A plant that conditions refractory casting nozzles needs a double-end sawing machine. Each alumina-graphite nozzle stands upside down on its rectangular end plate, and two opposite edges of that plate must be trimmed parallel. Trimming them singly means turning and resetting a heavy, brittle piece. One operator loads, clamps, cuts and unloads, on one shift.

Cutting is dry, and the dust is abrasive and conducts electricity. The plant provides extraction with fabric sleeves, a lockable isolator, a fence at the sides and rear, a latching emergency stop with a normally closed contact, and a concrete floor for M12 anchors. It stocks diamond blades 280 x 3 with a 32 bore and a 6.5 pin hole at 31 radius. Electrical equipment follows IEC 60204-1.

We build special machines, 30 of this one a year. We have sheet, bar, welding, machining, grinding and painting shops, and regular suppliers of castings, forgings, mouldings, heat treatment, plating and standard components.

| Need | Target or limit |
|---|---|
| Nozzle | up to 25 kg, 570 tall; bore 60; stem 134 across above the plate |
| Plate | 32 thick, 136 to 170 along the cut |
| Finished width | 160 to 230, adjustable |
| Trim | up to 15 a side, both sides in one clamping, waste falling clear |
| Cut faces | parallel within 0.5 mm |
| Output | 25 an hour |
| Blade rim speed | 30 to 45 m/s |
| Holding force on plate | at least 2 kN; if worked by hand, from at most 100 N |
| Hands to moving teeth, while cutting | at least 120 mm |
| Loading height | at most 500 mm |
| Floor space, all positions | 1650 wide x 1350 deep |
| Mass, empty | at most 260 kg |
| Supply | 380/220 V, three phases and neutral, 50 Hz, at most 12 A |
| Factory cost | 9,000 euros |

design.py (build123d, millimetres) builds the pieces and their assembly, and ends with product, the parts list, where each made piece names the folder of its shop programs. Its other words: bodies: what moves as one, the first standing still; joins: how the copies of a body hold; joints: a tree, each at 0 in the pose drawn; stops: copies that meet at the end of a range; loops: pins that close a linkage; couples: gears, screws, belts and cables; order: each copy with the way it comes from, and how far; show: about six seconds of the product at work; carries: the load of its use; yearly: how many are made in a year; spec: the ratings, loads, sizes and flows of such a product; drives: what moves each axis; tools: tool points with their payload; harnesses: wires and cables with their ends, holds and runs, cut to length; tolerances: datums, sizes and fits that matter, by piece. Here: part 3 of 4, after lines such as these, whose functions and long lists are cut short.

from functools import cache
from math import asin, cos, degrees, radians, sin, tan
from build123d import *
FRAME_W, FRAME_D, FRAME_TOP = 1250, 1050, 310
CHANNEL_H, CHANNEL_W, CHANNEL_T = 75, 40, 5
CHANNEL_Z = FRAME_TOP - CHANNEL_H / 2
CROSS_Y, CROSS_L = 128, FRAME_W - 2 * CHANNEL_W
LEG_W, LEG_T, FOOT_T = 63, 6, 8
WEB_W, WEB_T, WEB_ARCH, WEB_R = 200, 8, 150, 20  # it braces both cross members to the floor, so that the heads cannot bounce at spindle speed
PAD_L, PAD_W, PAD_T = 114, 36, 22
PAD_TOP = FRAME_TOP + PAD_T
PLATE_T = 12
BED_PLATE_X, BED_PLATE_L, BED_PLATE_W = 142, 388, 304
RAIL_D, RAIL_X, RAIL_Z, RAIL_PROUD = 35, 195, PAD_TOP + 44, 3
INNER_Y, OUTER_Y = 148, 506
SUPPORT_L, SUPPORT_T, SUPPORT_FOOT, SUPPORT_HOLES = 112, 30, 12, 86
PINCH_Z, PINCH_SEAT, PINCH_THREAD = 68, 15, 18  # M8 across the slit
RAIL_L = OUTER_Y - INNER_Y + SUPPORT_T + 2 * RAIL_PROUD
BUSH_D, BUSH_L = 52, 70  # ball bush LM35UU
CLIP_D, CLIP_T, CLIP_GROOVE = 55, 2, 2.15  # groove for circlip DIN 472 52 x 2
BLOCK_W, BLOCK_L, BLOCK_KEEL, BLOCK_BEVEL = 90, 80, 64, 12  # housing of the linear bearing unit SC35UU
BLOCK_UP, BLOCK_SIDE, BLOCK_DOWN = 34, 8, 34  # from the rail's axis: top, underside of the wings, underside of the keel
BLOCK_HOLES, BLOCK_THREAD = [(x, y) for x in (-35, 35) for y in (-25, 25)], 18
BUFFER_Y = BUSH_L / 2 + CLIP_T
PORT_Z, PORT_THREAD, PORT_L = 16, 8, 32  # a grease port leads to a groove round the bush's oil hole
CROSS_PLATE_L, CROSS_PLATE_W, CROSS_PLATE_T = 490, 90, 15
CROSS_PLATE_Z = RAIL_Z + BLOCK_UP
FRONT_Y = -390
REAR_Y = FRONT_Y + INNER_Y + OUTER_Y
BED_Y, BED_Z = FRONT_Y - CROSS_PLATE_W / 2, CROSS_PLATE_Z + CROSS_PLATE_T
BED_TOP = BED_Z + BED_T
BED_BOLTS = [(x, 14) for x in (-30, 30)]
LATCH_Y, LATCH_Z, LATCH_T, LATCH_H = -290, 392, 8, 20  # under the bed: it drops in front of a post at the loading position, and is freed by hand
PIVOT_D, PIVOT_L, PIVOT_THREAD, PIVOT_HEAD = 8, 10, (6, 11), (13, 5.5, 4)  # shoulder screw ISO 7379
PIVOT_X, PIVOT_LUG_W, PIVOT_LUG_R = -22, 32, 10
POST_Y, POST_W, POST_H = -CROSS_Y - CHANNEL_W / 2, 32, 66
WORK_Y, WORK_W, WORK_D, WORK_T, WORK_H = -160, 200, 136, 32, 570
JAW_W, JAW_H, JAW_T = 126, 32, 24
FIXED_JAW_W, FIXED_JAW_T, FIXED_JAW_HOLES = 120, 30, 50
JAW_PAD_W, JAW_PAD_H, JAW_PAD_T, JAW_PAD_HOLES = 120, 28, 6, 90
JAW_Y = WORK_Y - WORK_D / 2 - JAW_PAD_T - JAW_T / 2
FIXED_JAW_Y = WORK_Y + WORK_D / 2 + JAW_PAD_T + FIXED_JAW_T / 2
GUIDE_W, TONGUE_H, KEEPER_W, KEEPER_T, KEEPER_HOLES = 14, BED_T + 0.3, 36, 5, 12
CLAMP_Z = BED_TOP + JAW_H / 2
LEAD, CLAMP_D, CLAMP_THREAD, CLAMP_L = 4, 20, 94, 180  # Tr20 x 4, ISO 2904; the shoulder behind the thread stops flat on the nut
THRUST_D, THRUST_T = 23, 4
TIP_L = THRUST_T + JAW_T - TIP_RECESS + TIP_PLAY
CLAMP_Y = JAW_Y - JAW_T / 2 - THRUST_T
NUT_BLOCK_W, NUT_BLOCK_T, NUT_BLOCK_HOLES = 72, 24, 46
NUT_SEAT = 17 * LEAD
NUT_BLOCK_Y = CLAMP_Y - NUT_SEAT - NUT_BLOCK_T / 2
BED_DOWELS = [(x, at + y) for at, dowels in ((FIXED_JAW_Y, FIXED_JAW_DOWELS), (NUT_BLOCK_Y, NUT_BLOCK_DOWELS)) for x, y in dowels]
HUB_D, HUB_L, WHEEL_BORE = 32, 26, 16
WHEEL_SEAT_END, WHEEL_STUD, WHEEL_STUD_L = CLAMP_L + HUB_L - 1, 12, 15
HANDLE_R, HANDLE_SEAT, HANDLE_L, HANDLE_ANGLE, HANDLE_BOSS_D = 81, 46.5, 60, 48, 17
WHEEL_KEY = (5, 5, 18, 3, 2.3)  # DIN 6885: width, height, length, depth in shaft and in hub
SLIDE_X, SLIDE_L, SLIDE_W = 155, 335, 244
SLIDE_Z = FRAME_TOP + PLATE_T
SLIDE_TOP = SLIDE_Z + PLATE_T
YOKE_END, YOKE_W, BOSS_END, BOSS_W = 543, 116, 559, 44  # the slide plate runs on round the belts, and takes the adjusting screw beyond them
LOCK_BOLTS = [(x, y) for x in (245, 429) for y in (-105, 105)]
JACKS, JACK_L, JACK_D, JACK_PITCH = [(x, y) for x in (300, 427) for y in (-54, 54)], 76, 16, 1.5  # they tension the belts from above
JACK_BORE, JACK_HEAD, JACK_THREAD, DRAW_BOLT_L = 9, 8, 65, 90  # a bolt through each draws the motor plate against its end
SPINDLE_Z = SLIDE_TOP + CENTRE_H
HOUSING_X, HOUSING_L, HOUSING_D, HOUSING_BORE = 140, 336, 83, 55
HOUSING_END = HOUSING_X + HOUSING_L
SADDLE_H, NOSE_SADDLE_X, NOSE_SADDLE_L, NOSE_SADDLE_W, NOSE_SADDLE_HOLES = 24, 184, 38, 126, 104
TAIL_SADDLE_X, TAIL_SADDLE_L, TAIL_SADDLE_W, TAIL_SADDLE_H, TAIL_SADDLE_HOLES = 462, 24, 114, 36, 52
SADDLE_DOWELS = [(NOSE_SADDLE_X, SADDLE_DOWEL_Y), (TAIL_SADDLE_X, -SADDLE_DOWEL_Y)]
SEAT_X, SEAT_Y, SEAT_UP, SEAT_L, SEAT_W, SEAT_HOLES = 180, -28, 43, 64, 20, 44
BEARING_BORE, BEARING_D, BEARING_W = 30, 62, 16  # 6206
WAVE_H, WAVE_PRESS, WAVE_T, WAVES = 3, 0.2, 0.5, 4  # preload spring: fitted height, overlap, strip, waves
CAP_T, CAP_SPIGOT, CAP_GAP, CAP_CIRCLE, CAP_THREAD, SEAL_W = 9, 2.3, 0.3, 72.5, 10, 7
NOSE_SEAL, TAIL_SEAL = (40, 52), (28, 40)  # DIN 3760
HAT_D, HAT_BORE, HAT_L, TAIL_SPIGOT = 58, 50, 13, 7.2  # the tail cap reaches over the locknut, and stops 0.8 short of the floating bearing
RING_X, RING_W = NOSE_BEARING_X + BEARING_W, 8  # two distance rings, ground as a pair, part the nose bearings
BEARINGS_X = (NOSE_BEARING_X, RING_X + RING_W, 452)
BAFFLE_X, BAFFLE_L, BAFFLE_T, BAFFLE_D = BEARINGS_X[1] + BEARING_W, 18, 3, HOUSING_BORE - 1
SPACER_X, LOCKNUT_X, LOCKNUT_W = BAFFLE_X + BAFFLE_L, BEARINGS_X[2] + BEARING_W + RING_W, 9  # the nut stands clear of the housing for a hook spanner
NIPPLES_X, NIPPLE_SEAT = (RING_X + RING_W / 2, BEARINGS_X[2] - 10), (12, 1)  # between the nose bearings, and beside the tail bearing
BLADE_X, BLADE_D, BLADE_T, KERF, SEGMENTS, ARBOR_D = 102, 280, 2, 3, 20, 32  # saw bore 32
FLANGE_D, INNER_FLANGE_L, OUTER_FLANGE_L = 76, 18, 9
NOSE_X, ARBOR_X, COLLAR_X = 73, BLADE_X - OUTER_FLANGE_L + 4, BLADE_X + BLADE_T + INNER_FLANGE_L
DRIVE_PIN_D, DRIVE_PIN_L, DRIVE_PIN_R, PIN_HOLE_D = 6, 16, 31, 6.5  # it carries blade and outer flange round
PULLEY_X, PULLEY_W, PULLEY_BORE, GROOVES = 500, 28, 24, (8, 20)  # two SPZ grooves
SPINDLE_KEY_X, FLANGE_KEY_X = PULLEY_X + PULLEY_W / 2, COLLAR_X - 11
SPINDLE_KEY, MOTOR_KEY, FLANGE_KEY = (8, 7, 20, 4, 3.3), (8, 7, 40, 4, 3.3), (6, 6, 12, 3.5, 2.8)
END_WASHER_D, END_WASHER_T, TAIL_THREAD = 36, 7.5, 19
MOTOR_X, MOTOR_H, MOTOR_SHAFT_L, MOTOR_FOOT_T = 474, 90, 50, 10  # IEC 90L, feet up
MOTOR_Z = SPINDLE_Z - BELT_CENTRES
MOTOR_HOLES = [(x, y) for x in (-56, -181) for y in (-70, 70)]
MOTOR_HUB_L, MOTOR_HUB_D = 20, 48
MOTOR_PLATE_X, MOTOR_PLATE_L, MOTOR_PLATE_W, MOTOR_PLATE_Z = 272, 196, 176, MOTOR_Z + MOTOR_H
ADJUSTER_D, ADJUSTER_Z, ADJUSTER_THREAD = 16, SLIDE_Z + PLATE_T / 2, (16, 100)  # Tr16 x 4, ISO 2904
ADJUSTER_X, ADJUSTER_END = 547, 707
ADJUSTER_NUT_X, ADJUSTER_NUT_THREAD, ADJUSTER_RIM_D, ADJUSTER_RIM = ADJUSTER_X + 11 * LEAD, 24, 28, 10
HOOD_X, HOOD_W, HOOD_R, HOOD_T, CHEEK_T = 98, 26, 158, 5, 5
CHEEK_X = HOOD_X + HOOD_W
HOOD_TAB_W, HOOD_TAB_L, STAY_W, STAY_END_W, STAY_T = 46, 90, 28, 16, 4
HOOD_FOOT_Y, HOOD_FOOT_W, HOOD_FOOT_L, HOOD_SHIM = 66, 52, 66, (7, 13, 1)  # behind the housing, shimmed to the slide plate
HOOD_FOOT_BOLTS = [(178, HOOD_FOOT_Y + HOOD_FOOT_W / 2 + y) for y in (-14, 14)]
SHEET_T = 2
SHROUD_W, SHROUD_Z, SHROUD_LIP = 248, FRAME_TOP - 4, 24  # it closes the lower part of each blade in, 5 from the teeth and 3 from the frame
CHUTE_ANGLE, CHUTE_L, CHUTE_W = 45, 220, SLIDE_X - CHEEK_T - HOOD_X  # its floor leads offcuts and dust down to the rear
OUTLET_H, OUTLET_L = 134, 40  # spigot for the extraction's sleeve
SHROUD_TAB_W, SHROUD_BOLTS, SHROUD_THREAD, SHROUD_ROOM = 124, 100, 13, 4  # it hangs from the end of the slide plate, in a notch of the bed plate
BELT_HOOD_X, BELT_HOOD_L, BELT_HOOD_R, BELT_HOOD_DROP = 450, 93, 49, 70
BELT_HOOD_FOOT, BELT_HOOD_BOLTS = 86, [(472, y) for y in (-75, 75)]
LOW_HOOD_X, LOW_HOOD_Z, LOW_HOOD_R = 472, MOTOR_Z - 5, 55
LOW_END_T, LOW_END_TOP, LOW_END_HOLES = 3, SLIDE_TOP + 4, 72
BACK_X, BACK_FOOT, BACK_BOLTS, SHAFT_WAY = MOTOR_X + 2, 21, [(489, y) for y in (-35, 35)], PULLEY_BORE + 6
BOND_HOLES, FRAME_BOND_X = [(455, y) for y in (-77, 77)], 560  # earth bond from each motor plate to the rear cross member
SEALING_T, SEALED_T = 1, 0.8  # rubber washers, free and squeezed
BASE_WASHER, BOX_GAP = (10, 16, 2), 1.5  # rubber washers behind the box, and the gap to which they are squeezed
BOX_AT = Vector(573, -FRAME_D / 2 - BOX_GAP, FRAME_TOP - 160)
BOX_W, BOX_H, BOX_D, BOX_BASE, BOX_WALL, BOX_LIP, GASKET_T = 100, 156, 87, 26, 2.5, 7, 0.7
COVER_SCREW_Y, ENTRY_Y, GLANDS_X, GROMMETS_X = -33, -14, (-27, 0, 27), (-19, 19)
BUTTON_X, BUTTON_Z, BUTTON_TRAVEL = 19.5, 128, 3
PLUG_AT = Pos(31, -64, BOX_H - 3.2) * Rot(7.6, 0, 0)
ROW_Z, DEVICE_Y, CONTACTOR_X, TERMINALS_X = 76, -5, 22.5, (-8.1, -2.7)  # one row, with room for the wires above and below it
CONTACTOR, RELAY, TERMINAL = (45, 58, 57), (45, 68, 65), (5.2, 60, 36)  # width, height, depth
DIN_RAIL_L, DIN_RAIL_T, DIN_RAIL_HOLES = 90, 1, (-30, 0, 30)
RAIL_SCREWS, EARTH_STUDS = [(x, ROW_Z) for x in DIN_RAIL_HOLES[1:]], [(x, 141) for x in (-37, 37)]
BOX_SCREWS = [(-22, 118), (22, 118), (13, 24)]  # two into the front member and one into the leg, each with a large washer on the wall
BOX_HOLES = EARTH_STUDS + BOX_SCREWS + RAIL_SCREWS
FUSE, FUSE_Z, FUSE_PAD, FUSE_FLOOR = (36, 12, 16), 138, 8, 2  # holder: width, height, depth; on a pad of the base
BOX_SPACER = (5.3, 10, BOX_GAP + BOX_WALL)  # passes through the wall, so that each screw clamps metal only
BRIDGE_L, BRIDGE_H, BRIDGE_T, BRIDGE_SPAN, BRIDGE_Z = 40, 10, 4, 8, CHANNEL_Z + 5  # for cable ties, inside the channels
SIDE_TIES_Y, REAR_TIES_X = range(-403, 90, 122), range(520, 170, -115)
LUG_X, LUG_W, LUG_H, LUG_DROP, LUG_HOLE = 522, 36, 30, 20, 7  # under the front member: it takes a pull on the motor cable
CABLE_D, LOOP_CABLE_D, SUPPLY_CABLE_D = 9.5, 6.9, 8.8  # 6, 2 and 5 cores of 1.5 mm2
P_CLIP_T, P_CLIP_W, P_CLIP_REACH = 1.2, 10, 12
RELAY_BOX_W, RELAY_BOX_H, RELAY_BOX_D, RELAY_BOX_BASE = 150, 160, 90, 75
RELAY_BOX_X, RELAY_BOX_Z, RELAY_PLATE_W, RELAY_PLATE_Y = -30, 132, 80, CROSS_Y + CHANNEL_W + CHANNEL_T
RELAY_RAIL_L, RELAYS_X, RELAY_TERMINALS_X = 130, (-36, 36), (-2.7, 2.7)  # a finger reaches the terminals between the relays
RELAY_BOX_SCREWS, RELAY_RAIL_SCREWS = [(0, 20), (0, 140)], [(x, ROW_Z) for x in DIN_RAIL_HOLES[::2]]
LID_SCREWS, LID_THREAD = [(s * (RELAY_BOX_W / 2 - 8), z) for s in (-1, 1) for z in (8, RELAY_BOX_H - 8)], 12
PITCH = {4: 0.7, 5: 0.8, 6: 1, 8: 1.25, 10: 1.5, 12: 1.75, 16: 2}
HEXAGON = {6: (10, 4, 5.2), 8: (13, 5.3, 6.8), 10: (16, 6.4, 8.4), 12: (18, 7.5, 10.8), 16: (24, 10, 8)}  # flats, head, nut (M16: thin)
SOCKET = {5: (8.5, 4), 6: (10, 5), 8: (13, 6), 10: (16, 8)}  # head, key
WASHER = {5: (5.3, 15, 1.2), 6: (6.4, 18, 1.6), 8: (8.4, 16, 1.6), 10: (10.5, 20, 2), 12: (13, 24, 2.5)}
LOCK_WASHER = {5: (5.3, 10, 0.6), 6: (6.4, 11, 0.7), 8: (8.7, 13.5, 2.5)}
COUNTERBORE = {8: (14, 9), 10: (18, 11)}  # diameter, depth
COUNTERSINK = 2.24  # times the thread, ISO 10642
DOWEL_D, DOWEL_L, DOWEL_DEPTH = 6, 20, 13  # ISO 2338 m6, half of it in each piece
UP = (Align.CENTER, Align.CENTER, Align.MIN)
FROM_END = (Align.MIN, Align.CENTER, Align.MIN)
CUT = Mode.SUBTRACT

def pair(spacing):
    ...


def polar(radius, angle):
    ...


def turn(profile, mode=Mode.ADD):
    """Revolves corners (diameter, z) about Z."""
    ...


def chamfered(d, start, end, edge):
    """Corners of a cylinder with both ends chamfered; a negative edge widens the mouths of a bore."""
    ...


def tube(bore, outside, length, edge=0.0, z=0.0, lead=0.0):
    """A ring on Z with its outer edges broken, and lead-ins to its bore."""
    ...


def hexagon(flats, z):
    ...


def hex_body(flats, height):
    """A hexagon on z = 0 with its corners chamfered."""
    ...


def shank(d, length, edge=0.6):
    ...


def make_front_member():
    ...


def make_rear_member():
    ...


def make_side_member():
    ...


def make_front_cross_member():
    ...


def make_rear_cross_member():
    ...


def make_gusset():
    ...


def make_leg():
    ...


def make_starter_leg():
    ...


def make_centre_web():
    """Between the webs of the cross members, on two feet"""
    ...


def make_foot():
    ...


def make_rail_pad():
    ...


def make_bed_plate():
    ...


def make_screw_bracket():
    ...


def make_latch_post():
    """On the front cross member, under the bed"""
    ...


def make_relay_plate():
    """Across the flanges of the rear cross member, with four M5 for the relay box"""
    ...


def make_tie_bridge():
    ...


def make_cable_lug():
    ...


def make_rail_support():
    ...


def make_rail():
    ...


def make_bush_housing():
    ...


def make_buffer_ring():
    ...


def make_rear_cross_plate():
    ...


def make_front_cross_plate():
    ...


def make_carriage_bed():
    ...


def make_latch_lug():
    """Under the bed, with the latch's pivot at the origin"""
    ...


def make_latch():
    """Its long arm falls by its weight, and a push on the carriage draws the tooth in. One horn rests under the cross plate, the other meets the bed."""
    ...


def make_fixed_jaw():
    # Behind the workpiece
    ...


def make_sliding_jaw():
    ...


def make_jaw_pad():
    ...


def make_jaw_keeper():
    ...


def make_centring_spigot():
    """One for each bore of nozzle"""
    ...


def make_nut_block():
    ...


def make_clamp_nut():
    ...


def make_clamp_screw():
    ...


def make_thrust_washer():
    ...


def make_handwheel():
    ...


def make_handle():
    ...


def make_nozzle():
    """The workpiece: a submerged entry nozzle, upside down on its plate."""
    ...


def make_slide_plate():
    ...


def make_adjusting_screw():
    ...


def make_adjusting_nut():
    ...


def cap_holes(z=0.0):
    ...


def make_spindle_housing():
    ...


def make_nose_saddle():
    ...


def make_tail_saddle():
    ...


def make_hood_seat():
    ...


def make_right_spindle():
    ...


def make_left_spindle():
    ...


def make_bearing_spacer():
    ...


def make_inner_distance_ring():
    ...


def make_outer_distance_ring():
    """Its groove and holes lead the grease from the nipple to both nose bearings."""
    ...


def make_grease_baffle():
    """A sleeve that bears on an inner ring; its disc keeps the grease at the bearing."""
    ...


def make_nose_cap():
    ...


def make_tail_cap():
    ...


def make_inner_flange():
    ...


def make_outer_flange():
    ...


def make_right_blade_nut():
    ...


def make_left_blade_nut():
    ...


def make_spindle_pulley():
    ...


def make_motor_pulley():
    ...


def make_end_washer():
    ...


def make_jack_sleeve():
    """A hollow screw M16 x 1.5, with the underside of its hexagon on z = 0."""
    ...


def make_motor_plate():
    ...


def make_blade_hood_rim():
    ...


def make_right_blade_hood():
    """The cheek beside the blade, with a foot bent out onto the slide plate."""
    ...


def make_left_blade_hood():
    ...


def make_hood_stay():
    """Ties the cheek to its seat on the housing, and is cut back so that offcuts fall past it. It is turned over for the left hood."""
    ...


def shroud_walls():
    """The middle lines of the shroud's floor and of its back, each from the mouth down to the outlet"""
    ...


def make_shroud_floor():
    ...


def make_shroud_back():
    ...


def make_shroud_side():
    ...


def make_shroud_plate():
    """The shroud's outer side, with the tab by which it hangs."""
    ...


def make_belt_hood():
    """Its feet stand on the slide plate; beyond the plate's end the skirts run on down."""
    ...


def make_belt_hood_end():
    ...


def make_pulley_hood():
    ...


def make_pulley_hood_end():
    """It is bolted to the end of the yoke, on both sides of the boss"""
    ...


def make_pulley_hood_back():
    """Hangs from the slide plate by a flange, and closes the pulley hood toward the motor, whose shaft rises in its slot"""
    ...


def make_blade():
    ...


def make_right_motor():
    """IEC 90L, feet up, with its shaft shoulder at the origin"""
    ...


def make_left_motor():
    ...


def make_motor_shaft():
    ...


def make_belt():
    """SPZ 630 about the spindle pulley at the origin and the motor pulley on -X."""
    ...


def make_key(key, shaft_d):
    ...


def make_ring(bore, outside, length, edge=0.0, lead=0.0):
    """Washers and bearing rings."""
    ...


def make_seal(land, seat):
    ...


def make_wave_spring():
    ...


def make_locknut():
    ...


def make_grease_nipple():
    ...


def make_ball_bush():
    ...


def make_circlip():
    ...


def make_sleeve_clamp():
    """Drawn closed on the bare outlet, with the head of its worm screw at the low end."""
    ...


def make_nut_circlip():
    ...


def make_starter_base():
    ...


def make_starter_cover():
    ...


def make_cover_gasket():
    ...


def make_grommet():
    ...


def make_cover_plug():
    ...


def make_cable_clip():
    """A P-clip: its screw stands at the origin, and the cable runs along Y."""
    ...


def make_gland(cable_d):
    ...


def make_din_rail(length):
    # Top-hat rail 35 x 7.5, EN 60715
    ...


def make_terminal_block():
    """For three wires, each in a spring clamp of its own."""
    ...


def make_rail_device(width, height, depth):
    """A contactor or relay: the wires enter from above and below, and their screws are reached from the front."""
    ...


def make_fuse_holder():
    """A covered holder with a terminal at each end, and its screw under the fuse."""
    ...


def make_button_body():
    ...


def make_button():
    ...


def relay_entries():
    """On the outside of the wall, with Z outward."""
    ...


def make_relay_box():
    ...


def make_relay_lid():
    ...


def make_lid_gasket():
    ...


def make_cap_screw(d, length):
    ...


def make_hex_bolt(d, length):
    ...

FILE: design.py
@cache
def make_countersunk_screw(d, length):
    with BuildPart() as piece:
        turn([*shank(d, length), (d, -0.62 * d), (COUNTERSINK * d, 0), (0, 0)])
        extrude(hexagon(SOCKET[d][1] - 1, 0), -0.44 * d, mode=CUT)
    return piece.part


@cache
def make_button_screw(d, length):
    head, key = {4: (7.6, 2.5), 5: (9.5, 3), 6: (10.5, 4)}[d]
    with BuildPart() as piece:
        turn([*shank(d, length), (d, 0), (head, 0), (head, 0.08 * d), (0.78 * head, 0.42 * d, 0.6 * d), (0.8 * d, 0.55 * d), (0, 0.55 * d)])
        extrude(hexagon(key, 0.55 * d), -0.33 * d, mode=CUT)
    return piece.part


@cache
def make_set_screw(d, length):
    with BuildPart() as piece:
        turn([*shank(d, length), (d, 0), (0, 0)])
        extrude(hexagon(d / 2, 0), -d / 2, mode=CUT)
    return piece.part


@cache
def make_nut(d):
    with BuildPart() as piece:
        hex_body(HEXAGON[d][0], HEXAGON[d][2])
        Hole(d / 2)
    return piece.part


@cache
def make_nylon_nut(d):
    flats, _, height = HEXAGON[d]
    with BuildPart() as piece:
        hex_body(flats, height)
        with Locations((0, 0, height)):
            Cone(0.47 * flats, 0.4 * flats, 0.3 * d, align=UP)
        Hole(d / 2)
    return piece.part


@cache
def make_dowel():
    with BuildPart() as piece:
        turn([(0, 0), *chamfered(DOWEL_D, 0, DOWEL_L, 0.1 * DOWEL_D), (0, DOWEL_L)])
    return piece.part


@cache
def make_latch_pivot():
    head, height, key = PIVOT_HEAD
    top, shoulder = PIVOT_L + height, PIVOT_D - 0.04  # f9
    with BuildPart() as piece:
        turn([*shank(*PIVOT_THREAD), (PIVOT_THREAD[0], 0), (shoulder, 0), (shoulder, PIVOT_L), *chamfered(head, PIVOT_L, top, 0.5), (0, top)])
        extrude(hexagon(key, top), -0.6 * height, mode=CUT)
    return piece.part


@cache
def make_spring_pin(d, length):
    with BuildPart() as piece:
        tube(0.6 * d, d, length, 0.6)
        Box(d, 0.1 * d, length, align=FROM_END, mode=CUT)
    return piece.part


# ---------------------------------------------------------------- Places

SIDES = (1, -1)  # right, left
HEADS = (Location(), Rot(0, 0, 180))  # the left head is the right one turned about Z
TO_RIGHT = Plane((0, 0, 0), (0, 0, 1), (1, 0, 0)).location  # Z outward, key seats up
TO_LEFT = Plane((0, 0, 0), (0, 0, 1), (-1, 0, 0)).location
TO_FRONT, TO_REAR, OVER, UPRIGHT = Rot(90, 0, 0), Rot(-90, 0, 0), Rot(180, 0, 0), Plane.YZ.location
CORNERS = [Pos(x * FRAME_W / 2, y * FRAME_D / 2, 0) * Rot(0, 0, a) for x, y, a in ((-1, -1, 0), (-1, 1, 270), (1, 1, 180), (1, -1, 90))]
WEB_FEET = [Pos(WEB_T / 2, y, 0) * Rot(0, 0, a) for y, a in zip(pair(WEB_W), (90, 180))]
GUSSETS = [Plane((x * CROSS_L / 2, s * y, FRAME_TOP - CHANNEL_T / 2), (-x, 0, 0), (0, 0, -x * s * way)).location
           for s in (-1, 1) for y, way in ((FRAME_D / 2 - CHANNEL_W, -1), (CROSS_Y + CHANNEL_W, 1)) for x in SIDES]
SUPPORTS = [Pos(x * RAIL_X, y, PAD_TOP) for ends in ((-OUTER_Y, -INNER_Y), (INNER_Y, OUTER_Y)) for x in SIDES for y in ends]
BLOCKS = [Pos(x * RAIL_X, y, RAIL_Z) for y in (FRONT_Y, REAR_Y) for x in SIDES]
BUSH_HOUSINGS = [block * way for block, way in zip(BLOCKS, 2 * HEADS)]  # grease ports toward the middle
PIVOT = Pos(PIVOT_X, LATCH_Y, LATCH_Z) * UPRIGHT
LATCH_X = PIVOT_X + WASHER[8][2] + LATCH_T / 2
CLAMP = Pos(0, CLAMP_Y, CLAMP_Z) * TO_FRONT * Rot(0, 0, HANDLE_ANGLE)
WHEEL = CLAMP * Pos(0, 0, CLAMP_L)
JAW_PADS = [Pos(0, WORK_Y - WORK_D / 2, CLAMP_Z) * TO_REAR, Pos(0, WORK_Y + WORK_D / 2, CLAMP_Z) * TO_FRONT]
UNDER_SPIGOT = Pos(0, WORK_Y, BED_TOP - TONGUE_H) * OVER
STARTER = Pos(BOX_AT)
TIES = [*[Pos(FRAME_W / 2 - CHANNEL_T, y, BRIDGE_Z) * Rot(0, 0, 90) for y in SIDE_TIES_Y], *[Pos(x, CROSS_Y + CHANNEL_T, BRIDGE_Z) for x in REAR_TIES_X]]
LUG = Plane((LUG_X, CHANNEL_W - FRAME_D / 2, FRAME_TOP - CHANNEL_H - LUG_DROP), (-1, 0, 0), (0, 1, 0)).location
CABLE_CLIP = LUG * Pos(LUG_HOLE, 0, 0) * Rot(0, 0, 180)
BONDS = [(Pos(s * BOND_HOLES[1][0], BOND_HOLES[1][1], MOTOR_PLATE_Z) * OVER, Pos(s * FRAME_BOND_X, CROSS_Y, CHANNEL_Z) * TO_FRONT) for s in SIDES]
RELAY_PLATE = Plane((RELAY_BOX_X, RELAY_PLATE_Y, RELAY_BOX_Z), (-1, 0, 0), (0, 1, 0)).location
RELAY_BOX = Pos(RELAY_BOX_X, RELAY_PLATE_Y + BOX_GAP, RELAY_BOX_Z) * Rot(0, 0, 180)
SPACERS = [box * Pos(x, BOX_GAP, z) * TO_FRONT for box, points in ((STARTER, BOX_HOLES), (RELAY_BOX, RELAY_BOX_SCREWS + RELAY_RAIL_SCREWS)) for x, z in points]
WALL_WASHERS = [box * Pos(x, -BOX_WALL, z) * TO_FRONT
                for box, points in ((STARTER, EARTH_STUDS + BOX_SCREWS), (RELAY_BOX, RELAY_BOX_SCREWS)) for x, z in points]
ON_WASHERS = [place * Pos(0, 0, WASHER[5][2]) for place in WALL_WASHERS]
ON_RAILS = [box * Pos(x, -BOX_WALL - DIN_RAIL_T, z) * TO_FRONT for box, points in ((STARTER, RAIL_SCREWS), (RELAY_BOX, RELAY_RAIL_SCREWS)) for x, z in points]
EARTHS, BOX_FIXINGS = [*ON_WASHERS[:2], *BONDS[0], *BONDS[1]], ON_WASHERS[2:] + ON_RAILS
CONTACTOR_AT = STARTER * Pos(CONTACTOR_X, DEVICE_Y, ROW_Z)
RELAYS = [RELAY_BOX * Pos(x, DEVICE_Y, ROW_Z) for x in RELAYS_X]
*TERMINALS, EARTH_TERMINAL = [box * Pos(x, DEVICE_Y, ROW_Z) for box, row in ((STARTER, TERMINALS_X), (RELAY_BOX, RELAY_TERMINALS_X)) for x in row]
STARTER_GLANDS = [STARTER * Pos(x, ENTRY_Y, 0) * OVER for x in GLANDS_X]
CABLE_GLANDS = [STARTER_GLANDS[0], *[RELAY_BOX * entry for entry in relay_entries()]]
FUSE_AT = STARTER * Pos(0, -FUSE_PAD, FUSE_Z) * TO_FRONT
COVER_SCREWS = [STARTER * Pos(0, COVER_SCREW_Y, z) * way for z, way in ((BOX_H, Location()), (0, OVER))]
BUTTONS = [STARTER * Pos(x, -BOX_D - SEALED_T, BUTTON_Z) * TO_FRONT for x in (-BUTTON_X, BUTTON_X)]


def on_heads(piece, *places):
    return [head * place * piece for head in HEADS for place in places]


def axial(x, z=SPINDLE_Z, way=TO_RIGHT):
    return Pos(x, 0, z) * way


def level(points, z, way=Location(), shift=0):
    return [Pos(x + shift, y, z) * way for x, y in points]


CAPS = [axial(HOUSING_X - CAP_GAP, way=TO_LEFT), axial(HOUSING_END)]
HOOD_FIXINGS = [*level(BACK_BOLTS, SLIDE_Z - SHEET_T, OVER), *level([(YOKE_END + LOW_END_T, y) for y in pair(LOW_END_HOLES)], ADJUSTER_Z, TO_RIGHT),
                *level(BELT_HOOD_BOLTS, SLIDE_TOP + SHEET_T)]
SHROUD_FIXINGS = level([(SLIDE_X - CHEEK_T, y) for y in pair(SHROUD_BOLTS)], ADJUSTER_Z, TO_LEFT)
HOOD_FEET = [Pos(s * x, y, SLIDE_TOP) for s in SIDES for x, y in HOOD_FOOT_BOLTS]
OUTLET = (Vector(shroud_walls()[0][-1]) + Vector(shroud_walls()[1][-1])) * 0.5 - Vector(polar(OUTLET_L / 2, -CHUTE_ANGLE))
SLEEVE_CLAMPS = [Pos(s * (SLIDE_X + HOOD_X - SHEET_T) / 2, OUTLET.X, SHROUD_Z + OUTLET.Y) * Rot(90 - CHUTE_ANGLE, 0, 0) * Rot(0, 90 - 90 * s, 0)
                 for s in SIDES]  # worm screws toward the middle

if __name__ == "__main__":
    assembly = Compound(children=[
        Pos(0, -FRAME_D / 2, CHANNEL_Z) * make_front_member(),  # Front member-1
        Pos(0, FRAME_D / 2, CHANNEL_Z) * Rot(0, 0, 180) * make_rear_member(),  # Rear member-1
        *[Pos(s * FRAME_W / 2, 0, CHANNEL_Z) * Rot(0, 0, s * 90) * make_side_member() for s in SIDES],  # Side member
        Pos(0, -CROSS_Y, CHANNEL_Z) * Rot(0, 0, 180) * make_front_cross_member(),  # Front cross member-1
        Pos(0, CROSS_Y, CHANNEL_Z) * make_rear_cross_member(),  # Rear cross member-1
        *[place * make_gusset() for place in GUSSETS],  # Gusset
        *[place * Pos(0, 0, FOOT_T) * make_leg() for place in CORNERS[:3]],  # Leg
        CORNERS[3] * Pos(0, 0, FOOT_T) * make_starter_leg(),  # Starter leg-1
        UPRIGHT * make_centre_web(),  # Centre web-1
        *[place * make_foot() for place in CORNERS + WEB_FEET],  # Foot
        *[place * Pos(0, 0, -PAD_T) * HEADS[place.position.X < 0] * make_rail_pad() for place in SUPPORTS],  # Rail pad
        *on_heads(make_bed_plate(), Pos(BED_PLATE_X, 0, FRAME_TOP)),  # Bed plate
        *on_heads(make_screw_bracket(), axial(FRAME_W / 2, ADJUSTER_Z, UPRIGHT)),  # Screw bracket
        Pos(LATCH_X, POST_Y, FRAME_TOP) * TO_FRONT * make_latch_post(),  # Latch post-1
        RELAY_PLATE * make_relay_plate(),  # Relay plate-1
        LUG * make_cable_lug(),  # Cable lug-1
        *[place * make_tie_bridge() for place in TIES],  # Tie bridge

        *[place * make_rail_support() for place in SUPPORTS],  # Rail support
        *[place * Pos(x, 0, SUPPORT_FOOT) * make_cap_screw(10, 30) for place in SUPPORTS for x in pair(SUPPORT_HOLES)],  # Support screw
        *[place * Pos(-PINCH_SEAT, 0, PINCH_Z) * TO_LEFT * make_cap_screw(8, 30) for place in SUPPORTS],  # Pinch screw
        *[Pos(x * RAIL_X, y, RAIL_Z) * TO_FRONT * make_rail() for y in pair(INNER_Y + OUTER_Y) for x in SIDES],  # Rail
        *[place * make_bush_housing() for place in BUSH_HOUSINGS],  # Bush housing
        *[place * Pos(-BLOCK_W / 2, 0, PORT_Z) * TO_LEFT * make_grease_nipple() for place in BUSH_HOUSINGS],  # Bush nipple
        *[place * TO_FRONT * make_ball_bush() for place in BLOCKS],  # Ball bush
        *[place * Pos(0, y, 0) * TO_FRONT * make_circlip() for place in BLOCKS for y in pair(BUSH_L + CLIP_T)],  # Circlip
        *[place * way * Pos(0, 0, BUFFER_Y) * make_buffer_ring() for place in BLOCKS for way in (TO_FRONT, TO_REAR)],  # Buffer ring
        Pos(0, FRONT_Y, CROSS_PLATE_Z) * make_front_cross_plate(),  # Front cross plate-1
        Pos(0, REAR_Y, CROSS_PLATE_Z) * make_rear_cross_plate(),  # Rear cross plate-1
        Pos(0, BED_Y, BED_Z) * make_carriage_bed(),  # Carriage bed-1
        *[block * place * make_hex_bolt(8, 30) for block in BLOCKS for place in level(BLOCK_HOLES, BLOCK_UP + CROSS_PLATE_T)],  # Carriage bolt
        *[Pos(x, BED_Y + y, BED_TOP) * make_hex_bolt(10, 35) for x, y in BED_BOLTS],  # Bed bolt
        *[place * make_dowel() for place in level(BED_DOWELS, BED_TOP - DOWEL_L / 2)],  # Clamp dowel
        PIVOT * make_latch_lug(),  # Latch lug-1
        PIVOT * make_ring(*WASHER[8]),  # Latch washer-1
        PIVOT * Pos(0, 0, WASHER[8][2]) * make_latch(),  # Latch-1
        PIVOT * make_latch_pivot(),  # Latch pivot-1

        Pos(0, FIXED_JAW_Y, BED_TOP) * make_fixed_jaw(),  # Fixed jaw-1
        *[Pos(x, FIXED_JAW_Y, BED_TOP + JAW_H - COUNTERBORE[10][1]) * make_cap_screw(10, 40) for x in pair(FIXED_JAW_HOLES)],  # Fixed jaw screw
        Pos(0, JAW_Y, BED_TOP) * make_sliding_jaw(),  # Sliding jaw-1
        *[place * make_jaw_pad() for place in JAW_PADS],  # Jaw pad
        *[place * Pos(x, 0, 0) * make_countersunk_screw(5, 16) for place in JAW_PADS for x in pair(JAW_PAD_HOLES)],  # Pad screw
        Pos(0, JAW_Y, BED_TOP - TONGUE_H - KEEPER_T) * make_jaw_keeper(),  # Jaw keeper-1
        *[Pos(0, JAW_Y + y, BED_TOP - TONGUE_H - KEEPER_T) * OVER * make_cap_screw(6, 16) for y in pair(KEEPER_HOLES)],  # Keeper screw
        Pos(0, NUT_BLOCK_Y, BED_TOP) * make_nut_block(),  # Nut block-1
        *[Pos(x, NUT_BLOCK_Y, BED_TOP + JAW_H - COUNTERBORE[8][1]) * make_cap_screw(8, 40) for x in pair(NUT_BLOCK_HOLES)],  # Nut block screw
        CLAMP * Pos(0, 0, NUT_SEAT) * make_clamp_nut(),  # Clamp nut-1
        CLAMP * make_clamp_screw(),  # Clamp screw-1
        CLAMP * Pos(0, 0, -THRUST_T) * make_thrust_washer(),  # Thrust washer-1
        CLAMP * Pos(0, 0, -TIP_L) * OVER * make_ring(*WASHER[6]),  # Tip washer-1
        CLAMP * Pos(0, 0, -TIP_L - WASHER[6][2]) * OVER * make_button_screw(6, 12),  # Tip screw-1
        WHEEL * make_handwheel(),  # Handwheel-1
        WHEEL * Pos(0, 0, HUB_L / 2) * make_key(WHEEL_KEY, WHEEL_BORE),  # Handwheel key-1
        WHEEL * Pos(0, 0, HUB_L) * make_ring(*WASHER[WHEEL_STUD]),  # Handwheel washer-1
        WHEEL * Pos(0, 0, HUB_L + WASHER[WHEEL_STUD][2]) * make_nut(WHEEL_STUD),  # Handwheel nut-1
        WHEEL * Pos(HANDLE_R, 0, HANDLE_SEAT) * make_handle(),  # Handle-1
        Pos(0, WORK_Y, BED_TOP) * make_centring_spigot(),  # Centring spigot-1
        UNDER_SPIGOT * make_ring(*WASHER[6]),  # Spigot washer-1
        UNDER_SPIGOT * Pos(0, 0, WASHER[6][2]) * make_button_screw(6, 12),  # Spigot screw-1
        Pos(0, WORK_Y, BED_TOP) * make_nozzle(),  # Nozzle-1

        *on_heads(make_slide_plate(), Pos(SLIDE_X, 0, SLIDE_Z)),  # Slide plate
        *on_heads(make_ring(*WASHER[10]), *level(LOCK_BOLTS, SLIDE_TOP)),  # Lock bolt washer
        *on_heads(make_hex_bolt(10, 25), *level(LOCK_BOLTS, SLIDE_TOP + WASHER[10][2])),  # Lock bolt

        *on_heads(make_adjusting_screw(), axial(ADJUSTER_X, ADJUSTER_Z, UPRIGHT)),  # Adjusting screw
        *on_heads(make_adjusting_nut(), axial(ADJUSTER_NUT_X, ADJUSTER_Z, UPRIGHT)),  # Adjusting nut
        *on_heads(make_nut_circlip(), axial(FRAME_W / 2, ADJUSTER_Z, TO_LEFT)),  # Nut circlip

        *[head * axial(HOUSING_X) * Rot(0, 0, -90 * s) * make_spindle_housing() for head, s in zip(HEADS, SIDES)],  # Spindle housing
        *[Pos(s * x, HOUSING_D / 2 - NIPPLE_SEAT[1], SPINDLE_Z) * TO_REAR * make_grease_nipple() for s in SIDES for x in NIPPLES_X],  # Grease nipple
        *on_heads(make_nose_saddle(), Pos(NOSE_SADDLE_X, 0, SLIDE_TOP)),  # Nose saddle
        *on_heads(make_tail_saddle(), Pos(TAIL_SADDLE_X, 0, SLIDE_TOP)),  # Tail saddle
        *[Pos(s * SEAT_X, SEAT_Y, SPINDLE_Z + SEAT_UP) * OVER * make_hood_seat() for s in SIDES],  # Hood seat
        *on_heads(make_cap_screw(10, 35), *[Pos(NOSE_SADDLE_X, y, SLIDE_TOP + SADDLE_H) for y in pair(NOSE_SADDLE_HOLES)]),  # Saddle screw
        *on_heads(make_cap_screw(10, 25), *[Pos(TAIL_SADDLE_X, y, SLIDE_Z) * OVER for y in pair(TAIL_SADDLE_HOLES)]),  # Tail saddle screw
        *on_heads(make_dowel(), *level(SADDLE_DOWELS, SLIDE_TOP - DOWEL_L / 2)),  # Saddle dowel
        axial(NOSE_X) * make_right_spindle(),  # Right spindle-1
        HEADS[1] * axial(NOSE_X) * make_left_spindle(),  # Left spindle-1
        *on_heads(make_ring(BEARING_BORE, 40.2, BEARING_W, lead=0.3), *map(axial, BEARINGS_X)),  # Bearing inner ring
        *on_heads(make_ring(40.8, BEARING_D, BEARING_W, 0.3), *map(axial, BEARINGS_X)),  # Bearing outer ring
        *on_heads(make_wave_spring(), axial(BEARINGS_X[2] - WAVE_H / 2)),  # Wave spring
        *on_heads(make_inner_distance_ring(), axial(RING_X), axial(LOCKNUT_X - RING_W)),  # Inner distance ring
        *on_heads(make_outer_distance_ring(), axial(RING_X)),  # Outer distance ring
        *on_heads(make_grease_baffle(), axial(BAFFLE_X), axial(BEARINGS_X[2], way=TO_LEFT)),  # Grease baffle
        *on_heads(make_bearing_spacer(), axial(SPACER_X)),  # Bearing spacer
        *on_heads(make_locknut(), axial(LOCKNUT_X)),  # Bearing locknut
        *on_heads(make_nose_cap(), CAPS[0]),  # Nose cap
        *on_heads(make_tail_cap(), CAPS[1]),  # Tail cap
        *on_heads(make_seal(*NOSE_SEAL), CAPS[0]),  # Nose seal
        *on_heads(make_seal(*TAIL_SEAL), CAPS[1] * Pos(0, 0, HAT_L)),  # Tail seal
        *on_heads(make_cap_screw(5, 16), *[cap * Pos(at) for cap in CAPS for at in cap_holes(CAP_T)]),  # Cap screw
        *on_heads(make_key(FLANGE_KEY, ARBOR_D), axial(FLANGE_KEY_X)),  # Flange key
        *on_heads(make_inner_flange(), axial(BLADE_X + BLADE_T)),  # Inner flange
        *on_heads(make_spring_pin(DRIVE_PIN_D, DRIVE_PIN_L), axial(ARBOR_X, SPINDLE_Z - DRIVE_PIN_R)),  # Drive pin
        *on_heads(make_blade(), axial(BLADE_X)),  # Saw blade
        *on_heads(make_outer_flange(), axial(BLADE_X, way=TO_LEFT)),  # Outer flange
        axial(BLADE_X - OUTER_FLANGE_L, way=TO_LEFT) * make_right_blade_nut(),  # Right blade nut-1
        HEADS[1] * axial(BLADE_X - OUTER_FLANGE_L, way=TO_LEFT) * make_left_blade_nut(),  # Left blade nut-1
        *on_heads(make_key(SPINDLE_KEY, PULLEY_BORE), axial(SPINDLE_KEY_X)),  # Spindle key
        *on_heads(make_spindle_pulley(), axial(PULLEY_X)),  # Spindle pulley
        *on_heads(make_end_washer(), axial(PULLEY_X + PULLEY_W)),  # End washer
        *on_heads(make_hex_bolt(8, 25), axial(PULLEY_X + PULLEY_W + END_WASHER_T)),  # End bolt

        *on_heads(make_jack_sleeve(), *level(JACKS, MOTOR_PLATE_Z + PLATE_T + JACK_L - JACK_HEAD)),  # Jack sleeve
        *on_heads(make_nut(JACK_D), *level(JACKS, SLIDE_TOP)),  # Jack nut
        *on_heads(make_ring(*LOCK_WASHER[8]), *level(JACKS, MOTOR_PLATE_Z + PLATE_T + JACK_L)),  # Draw bolt washer
        *on_heads(make_cap_screw(8, DRAW_BOLT_L), *level(JACKS, MOTOR_PLATE_Z + PLATE_T + JACK_L + LOCK_WASHER[8][2])),  # Draw bolt
        *on_heads(make_motor_plate(), Pos(MOTOR_PLATE_X, 0, MOTOR_PLATE_Z)),  # Motor plate
        Pos(MOTOR_X, 0, MOTOR_Z) * make_right_motor(),  # Right motor-1
        HEADS[1] * Pos(MOTOR_X, 0, MOTOR_Z) * make_left_motor(),  # Left motor-1
        *on_heads(make_motor_shaft(), axial(MOTOR_X, MOTOR_Z)),  # Motor shaft
        *on_heads(make_countersunk_screw(8, 35), *level(MOTOR_HOLES, MOTOR_PLATE_Z + PLATE_T, shift=MOTOR_X)),  # Motor screw
        *on_heads(make_ring(*WASHER[8]), *level(MOTOR_HOLES, MOTOR_PLATE_Z - MOTOR_FOOT_T, OVER, MOTOR_X)),  # Motor washer
        *on_heads(make_nylon_nut(8), *level(MOTOR_HOLES, MOTOR_PLATE_Z - MOTOR_FOOT_T - WASHER[8][2], OVER, MOTOR_X)),  # Motor nut
        *on_heads(make_key(MOTOR_KEY, PULLEY_BORE), axial(MOTOR_X + MOTOR_SHAFT_L / 2, MOTOR_Z)),  # Motor key
        *on_heads(make_motor_pulley(), axial(PULLEY_X - MOTOR_HUB_L, MOTOR_Z)),  # Motor pulley
        *on_heads(make_set_screw(6, 8), Pos(PULLEY_X - MOTOR_HUB_L / 2, 0, MOTOR_Z + PULLEY_BORE / 2 + MOTOR_KEY[1] - MOTOR_KEY[3] + 8)),  # Pulley set screw
        *on_heads(make_belt(), *[axial(PULLEY_X + at) for at in GROOVES]),  # V-belt

        *[Pos(s * (HOOD_X + HOOD_W / 2), 0, SPINDLE_Z) * make_blade_hood_rim() for s in SIDES],  # Blade hood rim
        Pos(CHEEK_X, 0, SPINDLE_Z) * make_right_blade_hood(),  # Right blade hood-1
        Pos(-CHEEK_X, 0, SPINDLE_Z) * make_left_blade_hood(),  # Left blade hood-1
        *[Pos(s * CHEEK_X, 0, SPINDLE_Z + SEAT_UP + STAY_T / 2) * Rot(0, 90 - 90 * s, 0) * make_hood_stay() for s in SIDES],  # Hood stay
        *[axial(s * (SLIDE_X - CHEEK_T / 2), SHROUD_Z, UPRIGHT) * make_shroud_plate() for s in SIDES],  # Shroud plate
        *[axial(s * (HOOD_X - SHEET_T / 2), SHROUD_Z, UPRIGHT) * make_shroud_side() for s in SIDES],  # Shroud side
        *[Pos(s * (HOOD_X + CHUTE_W / 2), 0, SHROUD_Z) * make_shroud_floor() for s in SIDES],  # Shroud floor
        *[Pos(s * (HOOD_X + CHUTE_W / 2), 0, SHROUD_Z) * make_shroud_back() for s in SIDES],  # Shroud back
        *[place * make_sleeve_clamp() for place in SLEEVE_CLAMPS],  # Sleeve clamp
        *on_heads(make_ring(*LOCK_WASHER[6]), *SHROUD_FIXINGS),  # Shroud lock washer
        *on_heads(make_hex_bolt(6, 16), *[place * Pos(0, 0, LOCK_WASHER[6][2]) for place in SHROUD_FIXINGS]),  # Shroud bolt
        *on_heads(make_belt_hood(), Pos(BELT_HOOD_X, 0, SPINDLE_Z)),  # Belt hood
        *on_heads(make_belt_hood_end(), axial(BELT_HOOD_X + BELT_HOOD_L, way=UPRIGHT)),  # Belt hood end
        *on_heads(make_pulley_hood(), Pos(LOW_HOOD_X, 0, LOW_HOOD_Z) * OVER),  # Pulley hood
        *on_heads(make_pulley_hood_end(), axial(YOKE_END, LOW_HOOD_Z, OVER * UPRIGHT)),  # Pulley hood end
        *on_heads(make_pulley_hood_back(), Pos(BACK_X, 0, LOW_HOOD_Z) * OVER),  # Pulley hood back
        *[Pos(s * SEAT_X + x, SEAT_Y, SPINDLE_Z + SEAT_UP + STAY_T) * make_button_screw(6, 12) for s in SIDES for x in pair(SEAT_HOLES)],  # Blade hood screw
        *[place * make_ring(*HOOD_SHIM) for place in HOOD_FEET],  # Hood shim
        *[place * Pos(0, 0, HOOD_SHIM[2] + CHEEK_T) * make_cap_screw(6, 16) for place in HOOD_FEET],  # Hood foot screw
        *on_heads(make_ring(*LOCK_WASHER[6]), *HOOD_FIXINGS),  # Hood lock washer
        *on_heads(make_hex_bolt(6, 12), *[place * Pos(0, 0, LOCK_WASHER[6][2]) for place in HOOD_FIXINGS]),  # Hood bolt

        *[place * make_ring(*BASE_WASHER) for place in SPACERS],  # Base sealing washer
        *[place * make_ring(*BOX_SPACER) for place in SPACERS],  # Box spacer
        *[place * make_ring(*WASHER[5]) for place in WALL_WASHERS],  # Box washer
        *[place * make_button_screw(5, 12) for place in BOX_FIXINGS],  # Box screw
        STARTER * make_starter_base(),  # Starter base-1
        STARTER * make_starter_cover(),  # Starter cover-1
        STARTER * make_cover_gasket(),  # Cover gasket-1
        *[place * make_ring(4, 8, SEALING_T) for place in COVER_SCREWS],  # Sealing washer
        *[place * Pos(0, 0, SEALED_T) * make_button_screw(4, 12) for place in COVER_SCREWS],  # Cover screw
        *[STARTER * Pos(x, ENTRY_Y, BOX_H) * make_grommet() for x in GROMMETS_X],  # Blind grommet
        *[place * make_gland(CABLE_D) for place in CABLE_GLANDS],  # Cable gland
        STARTER_GLANDS[1] * make_gland(LOOP_CABLE_D),  # Stop loop gland-1
        STARTER_GLANDS[2] * make_gland(SUPPLY_CABLE_D),  # Supply gland-1
        STARTER * Pos(0, -BOX_WALL, ROW_Z) * make_din_rail(DIN_RAIL_L),  # DIN rail-1
        CONTACTOR_AT * make_rail_device(*CONTACTOR),  # Contactor-1
        *[place * make_terminal_block() for place in TERMINALS],  # Terminal block
        FUSE_AT * make_fuse_holder(),  # Control fuse holder-1
        FUSE_AT * Pos(0, 0, FUSE_FLOOR) * make_button_screw(4, 8),  # Fuse holder screw-1
        *[place * make_ring(*LOCK_WASHER[5]) for place in EARTHS],  # Earth lock washer
        *[place * Pos(0, 0, LOCK_WASHER[5][2]) * make_button_screw(5, 12) for place in EARTHS],  # Earth screw
        BUTTONS[0] * make_button_body(),  # Stop switch-1
        BUTTONS[1] * make_button_body(),  # Start switch-1
        BUTTONS[0] * make_button(),  # Stop button-1
        BUTTONS[1] * make_button(),  # Start button-1
        *[place * Pos(0, 0, -SEALED_T) * make_ring(22, 30, SEALING_T) for place in BUTTONS],  # Switch gasket
        *[place * Pos(0, 0, -SEALED_T - BOX_WALL) * OVER * make_ring(22, 28, 5, 0.5) for place in BUTTONS],  # Switch nut
        STARTER * PLUG_AT * make_cover_plug(),  # Cover plug-1
        CABLE_CLIP * make_cable_clip(),  # Cable clamp-1
        CABLE_CLIP * Pos(0, 0, 2 * P_CLIP_T) * make_button_screw(5, 8),  # Cable clamp screw-1

        RELAY_BOX * make_relay_box(),  # Relay box-1
        RELAY_BOX * make_lid_gasket(),  # Lid gasket-1
        RELAY_BOX * make_relay_lid(),  # Relay box lid-1
        *[RELAY_BOX * Pos(x, -RELAY_BOX_D, z) * TO_FRONT * make_button_screw(4, 25) for x, z in LID_SCREWS],  # Lid screw
        RELAY_BOX * Pos(0, -BOX_WALL, ROW_Z) * make_din_rail(RELAY_RAIL_L),  # Relay rail-1
        *[place * make_rail_device(*RELAY) for place in RELAYS],  # Overload relay
        EARTH_TERMINAL * make_terminal_block(),  # Earth terminal-1
    ])


# ---------------------------------------------------------------- Product

GREEN, S235, C45, BRONZE, ALUMINIUM = "#86c688 paint", "mild steel S235", "steel C45", "bronze CuSn12", "aluminium 6061-T6"
DC01, IRON, NBR = "steel DC01", "cast iron", "rubber NBR"
MOTOR = "induction motor IEC 90L B3, 2.2 kW, 380 V, 4.7 A, 2840 rpm, 7.4 N m, IP65, with winding thermostat and inlet canopy"
BUSH_UNIT = "linear bearing unit SC35UU, 90 x 80 x 68, with sealed ball bush and grease port"
STOP, START = "push button switch 22 mm, red, 1 NC, 250 V 2 A, IP65", "push button switch 22 mm, green, 1 NO, 250 V 2 A, IP65"
GLANDS = ("Cable gland", "Stop loop gland", "Supply gland")  # one kind, each drawn closed on its cable
X, Y, Z, NX, NY, NZ = [1, 0, 0], [0, 1, 0], [0, 0, 1], [-1, 0, 0], [0, -1, 0], [0, 0, -1]
HANDS = ((1, "right", 1), (2, "left", -1))  # copy number, name, sign of x
TURN = 360 / LEAD  # degrees of a lead screw for one millimetre
LOCKS = [f"lock {n + 1}" for n in range(len(LOCK_BOLTS))]
LOOSE = 180  # a lock bolt is slackened by half a turn
TO_SIZE = round((WORK_W / 2 + 0.1 - BLADE_X + (KERF - BLADE_T) / 2) * TURN)


def thread(d, pitch, start, end, male=False):
    ends = [[0, 0, at] if isinstance(at, (int, float)) else list(at) for at in (start, end)]
    return {"male": male, "d": d, "pitch": pitch, "from": ends[0], "to": ends[1]}


def made(material, finish, *names):
    return {name: {"folder": name.lower().replace(" ", "_"), "material": material, "finish": finish} for name in names}


def bought(finish, kinds, **more):
    return {name: {"bought": kind, "finish": finish, **more} for name, kind in kinds.items()}


def locked(kinds):
    return {name: f"{kind} with thread lock" for name, kind in kinds.items()}


def fits(*seats, y=0):
    """Each seat: diameter, height and tolerance class."""
    return {"general": "ISO 2768-mK", "features": [{"at": [-d / 2, y, z], "size": size} for d, z, size in seats]}


def faces(band, datums, *points):
    """Flat faces whose places are held within that band of their datums."""
    return {"general": "ISO 2768-mK", "datums": datums, "features": [{"at": at, "place": band} for at in points]}


def some(name, count, lot=1):
    """The copies of one lot, where the piece's copies come in lots of that count."""
    return [f"{name}-{k + 1}" for k in range((lot - 1) * count, lot * count)]


def lots(counts, lot=1):
    return [copy for name, count in counts.items() for copy in some(name, count, lot)]


def each(k, *names):
    return [f"{name}-{k}" for name in names]


def both(value, *joints):
    """The same move on the right and the left head."""
    return {f"{hand} {joint}": value for _, hand, _ in HANDS for joint in joints}


def put(copies, way=None, travel=0, **more):
    return {"put": [copies] if isinstance(copies, str) else copies, **({"from": way, "travel": travel} if way else {}), **more}


def group(name, *steps):
    return {"group": name, "steps": list(steps)}


PIECES = {
    **made(S235, GREEN, "Front member", "Rear member", "Side member", "Front cross member", "Rear cross member", "Gusset", "Leg", "Starter leg", "Foot"),
    **made(S235, GREEN, "Rail pad", "Bed plate", "Screw bracket", "Cable lug", "Tie bridge", "Centre web", "Latch post", "Relay plate"),
    **made(S235, GREEN, "Front cross plate", "Rear cross plate", "Carriage bed", "Fixed jaw", "Sliding jaw", "Nut block", "Latch lug"),
    **made(S235, GREEN, "Slide plate", "Spindle housing", "Nose saddle", "Tail saddle", "Hood seat", "Motor plate"),
    **made(S235, GREEN, "Blade hood rim", "Right blade hood", "Left blade hood", "Hood stay", "Shroud plate"),
    **made(DC01, GREEN, "Belt hood", "Belt hood end", "Pulley hood", "Pulley hood end", "Pulley hood back", "Shroud side", "Shroud floor", "Shroud back"),
    **made(S235, "blackened steel", "Latch", "Jaw keeper", "Bearing spacer", "End washer"),
    **made(C45, GREEN, "Adjusting screw", "Jack sleeve"),
    **made(C45, "blackened steel", "Jaw pad", "Centring spigot", "Nose cap", "Tail cap", "Inner flange", "Outer flange", "Right blade nut", "Left blade nut"),
    **made(C45, "steel", "Clamp screw", "Right spindle", "Left spindle", "Inner distance ring", "Outer distance ring", "Grease baffle"),
    **made(C45, "chrome", "Handle"),
    **made(ALUMINIUM, "aluminium", "Rail support"),
    **made(BRONZE, "bronze", "Clamp nut", "Thrust washer"),
    **made(BRONZE, GREEN, "Adjusting nut"),
    **made(IRON, "chrome", "Handwheel"),
    **made(IRON, "blackened steel", "Spindle pulley", "Motor pulley"),
    **made(NBR, "black rubber", "Buffer ring"),
    **bought("blackened steel", {
        "Support screw": "ISO4762 M10x30", "Pinch screw": "ISO4762 M8x30", "Fixed jaw screw": "ISO4762 M10x40", "Nut block screw": "ISO4762 M8x40",
        "Motor screw": "ISO10642 M8x35"}),
    **bought("blackened steel", locked({
        "Pad screw": "ISO10642 M5x16", "Keeper screw": "ISO4762 M6x16", "Tip screw": "ISO7380 M6x12", "Cap screw": "ISO4762 M5x16",
        "Spigot screw": "ISO7380 M6x12", "Tail saddle screw": "ISO4762 M10x25", "End bolt": "ISO4017 M8x25", "Pulley set screw": "ISO4026 M6x8"})),
    **bought(GREEN, {
        "Carriage bolt": "ISO4017 M8x30", "Bed bolt": "ISO4017 M10x35", "Lock bolt": "ISO4017 M10x25", "Lock bolt washer": "ISO7089 M10",
        "Jack nut": "ISO4035 M16x1.5", "Draw bolt": f"ISO4762 M8x{DRAW_BOLT_L}", "Hood bolt": "ISO4017 M6x12", "Shroud bolt": "ISO4017 M6x16"}),
    **bought(GREEN, locked({"Saddle screw": "ISO4762 M10x35", "Blade hood screw": "ISO7380 M6x12", "Hood foot screw": "ISO4762 M6x16"})),
    **bought(GREEN, dict.fromkeys(("Hood lock washer", "Shroud lock washer"), "serrated lock washer DIN 6798 A 6.4"), material="steel"),
    **bought(GREEN, {"Draw bolt washer": "wedge lock washer pair DIN 25201 8.7 x 13.5 x 2.5"}, material="steel"),
    **bought(GREEN, {"Nut circlip": "external circlip DIN 471 24 x 1.2"}, material="spring steel", flexible=True),
    **bought("steel", {"Hood shim": "shim ring DIN 988 7 x 13 x 1"}, material="steel"),  # chosen from 0.5 to 1.5 at assembly
    **bought("zinc steel", {
        "Handwheel washer": "ISO7089 M12", "Motor washer": "ISO7089 M8", "Latch washer": "ISO7089 M8", "Motor nut": "ISO7040 M8",
        "Earth screw": "ISO7380 M5x12", "Box screw": "ISO7380 M5x12 with nylon patch", "Fuse holder screw": "ISO7380 M4x8",
        "Cover screw": "ISO7380 M4x12", "Lid screw": "ISO7380 M4x25"}),
    **bought("zinc steel", locked({"Handwheel nut": "ISO4032 M12", "Cable clamp screw": "ISO7380 M5x8"})),
    **bought("steel", dict.fromkeys(("Clamp dowel", "Saddle dowel"), f"ISO2338 {DOWEL_D}x{DOWEL_L}")),
    **bought("steel", {"Bearing inner ring": "BEARING 6206", "Bearing outer ring": "BEARING 6206"}),
    **bought("blackened steel", {"Drive pin": "slotted spring pin ISO 8752 6 x 16"}, material="spring steel"),
    **bought("steel", {
        "Handwheel key": "parallel key DIN 6885 A 5x5x18", "Flange key": "parallel key DIN 6885 A 6x6x12", "Spindle key": "parallel key DIN 6885 A 8x7x20",
        "Motor key": "parallel key DIN 6885 A 8x7x40", "Earth lock washer": "serrated lock washer DIN 6798 A 5.3",
        "DIN rail": f"top-hat rail 35 x 7.5, {DIN_RAIL_L} long", "Relay rail": f"top-hat rail 35 x 7.5, {RELAY_RAIL_L} long",
        "Box washer": "large washer DIN 9021 5.3 x 15 x 1.2"}, material="steel"),
    **bought("steel", dict.fromkeys(("Tip washer", "Spigot washer"), "large washer DIN 9021 6.4 x 18 x 1.6"), material="steel"),
    **bought("chrome", {"Rail": f"linear shaft {RAIL_D} g6 x {RAIL_L}, hardened and hard-chromed"}, material="hardened shaft steel"),
    **bought(GREEN, {"Bush housing": BUSH_UNIT}, material=ALUMINIUM,
             threads=[*[thread(8, PITCH[8], (x, y, BLOCK_UP), (x, y, BLOCK_UP - BLOCK_THREAD)) for x, y in BLOCK_HOLES],
                      thread(6, PITCH[6], (-BLOCK_W / 2, 0, PORT_Z), (PORT_THREAD - BLOCK_W / 2, 0, PORT_Z))]),
    **bought("steel", {"Ball bush": BUSH_UNIT}, material="steel", grams=390),
    **bought("blackened steel", {"Circlip": BUSH_UNIT}, material="spring steel"),
    **bought("blackened steel", locked({"Latch pivot": "shoulder screw ISO 7379 8 x 10 x M6"}), material="steel",
             threads=[thread(PIVOT_THREAD[0], PITCH[PIVOT_THREAD[0]], 0, -PIVOT_THREAD[1], True)]),
    **bought("blackened steel", {"Wave spring": "bearing preload wave spring 61 x 51, free height 5, 200 N at 3"}, material="spring steel", flexible=True),
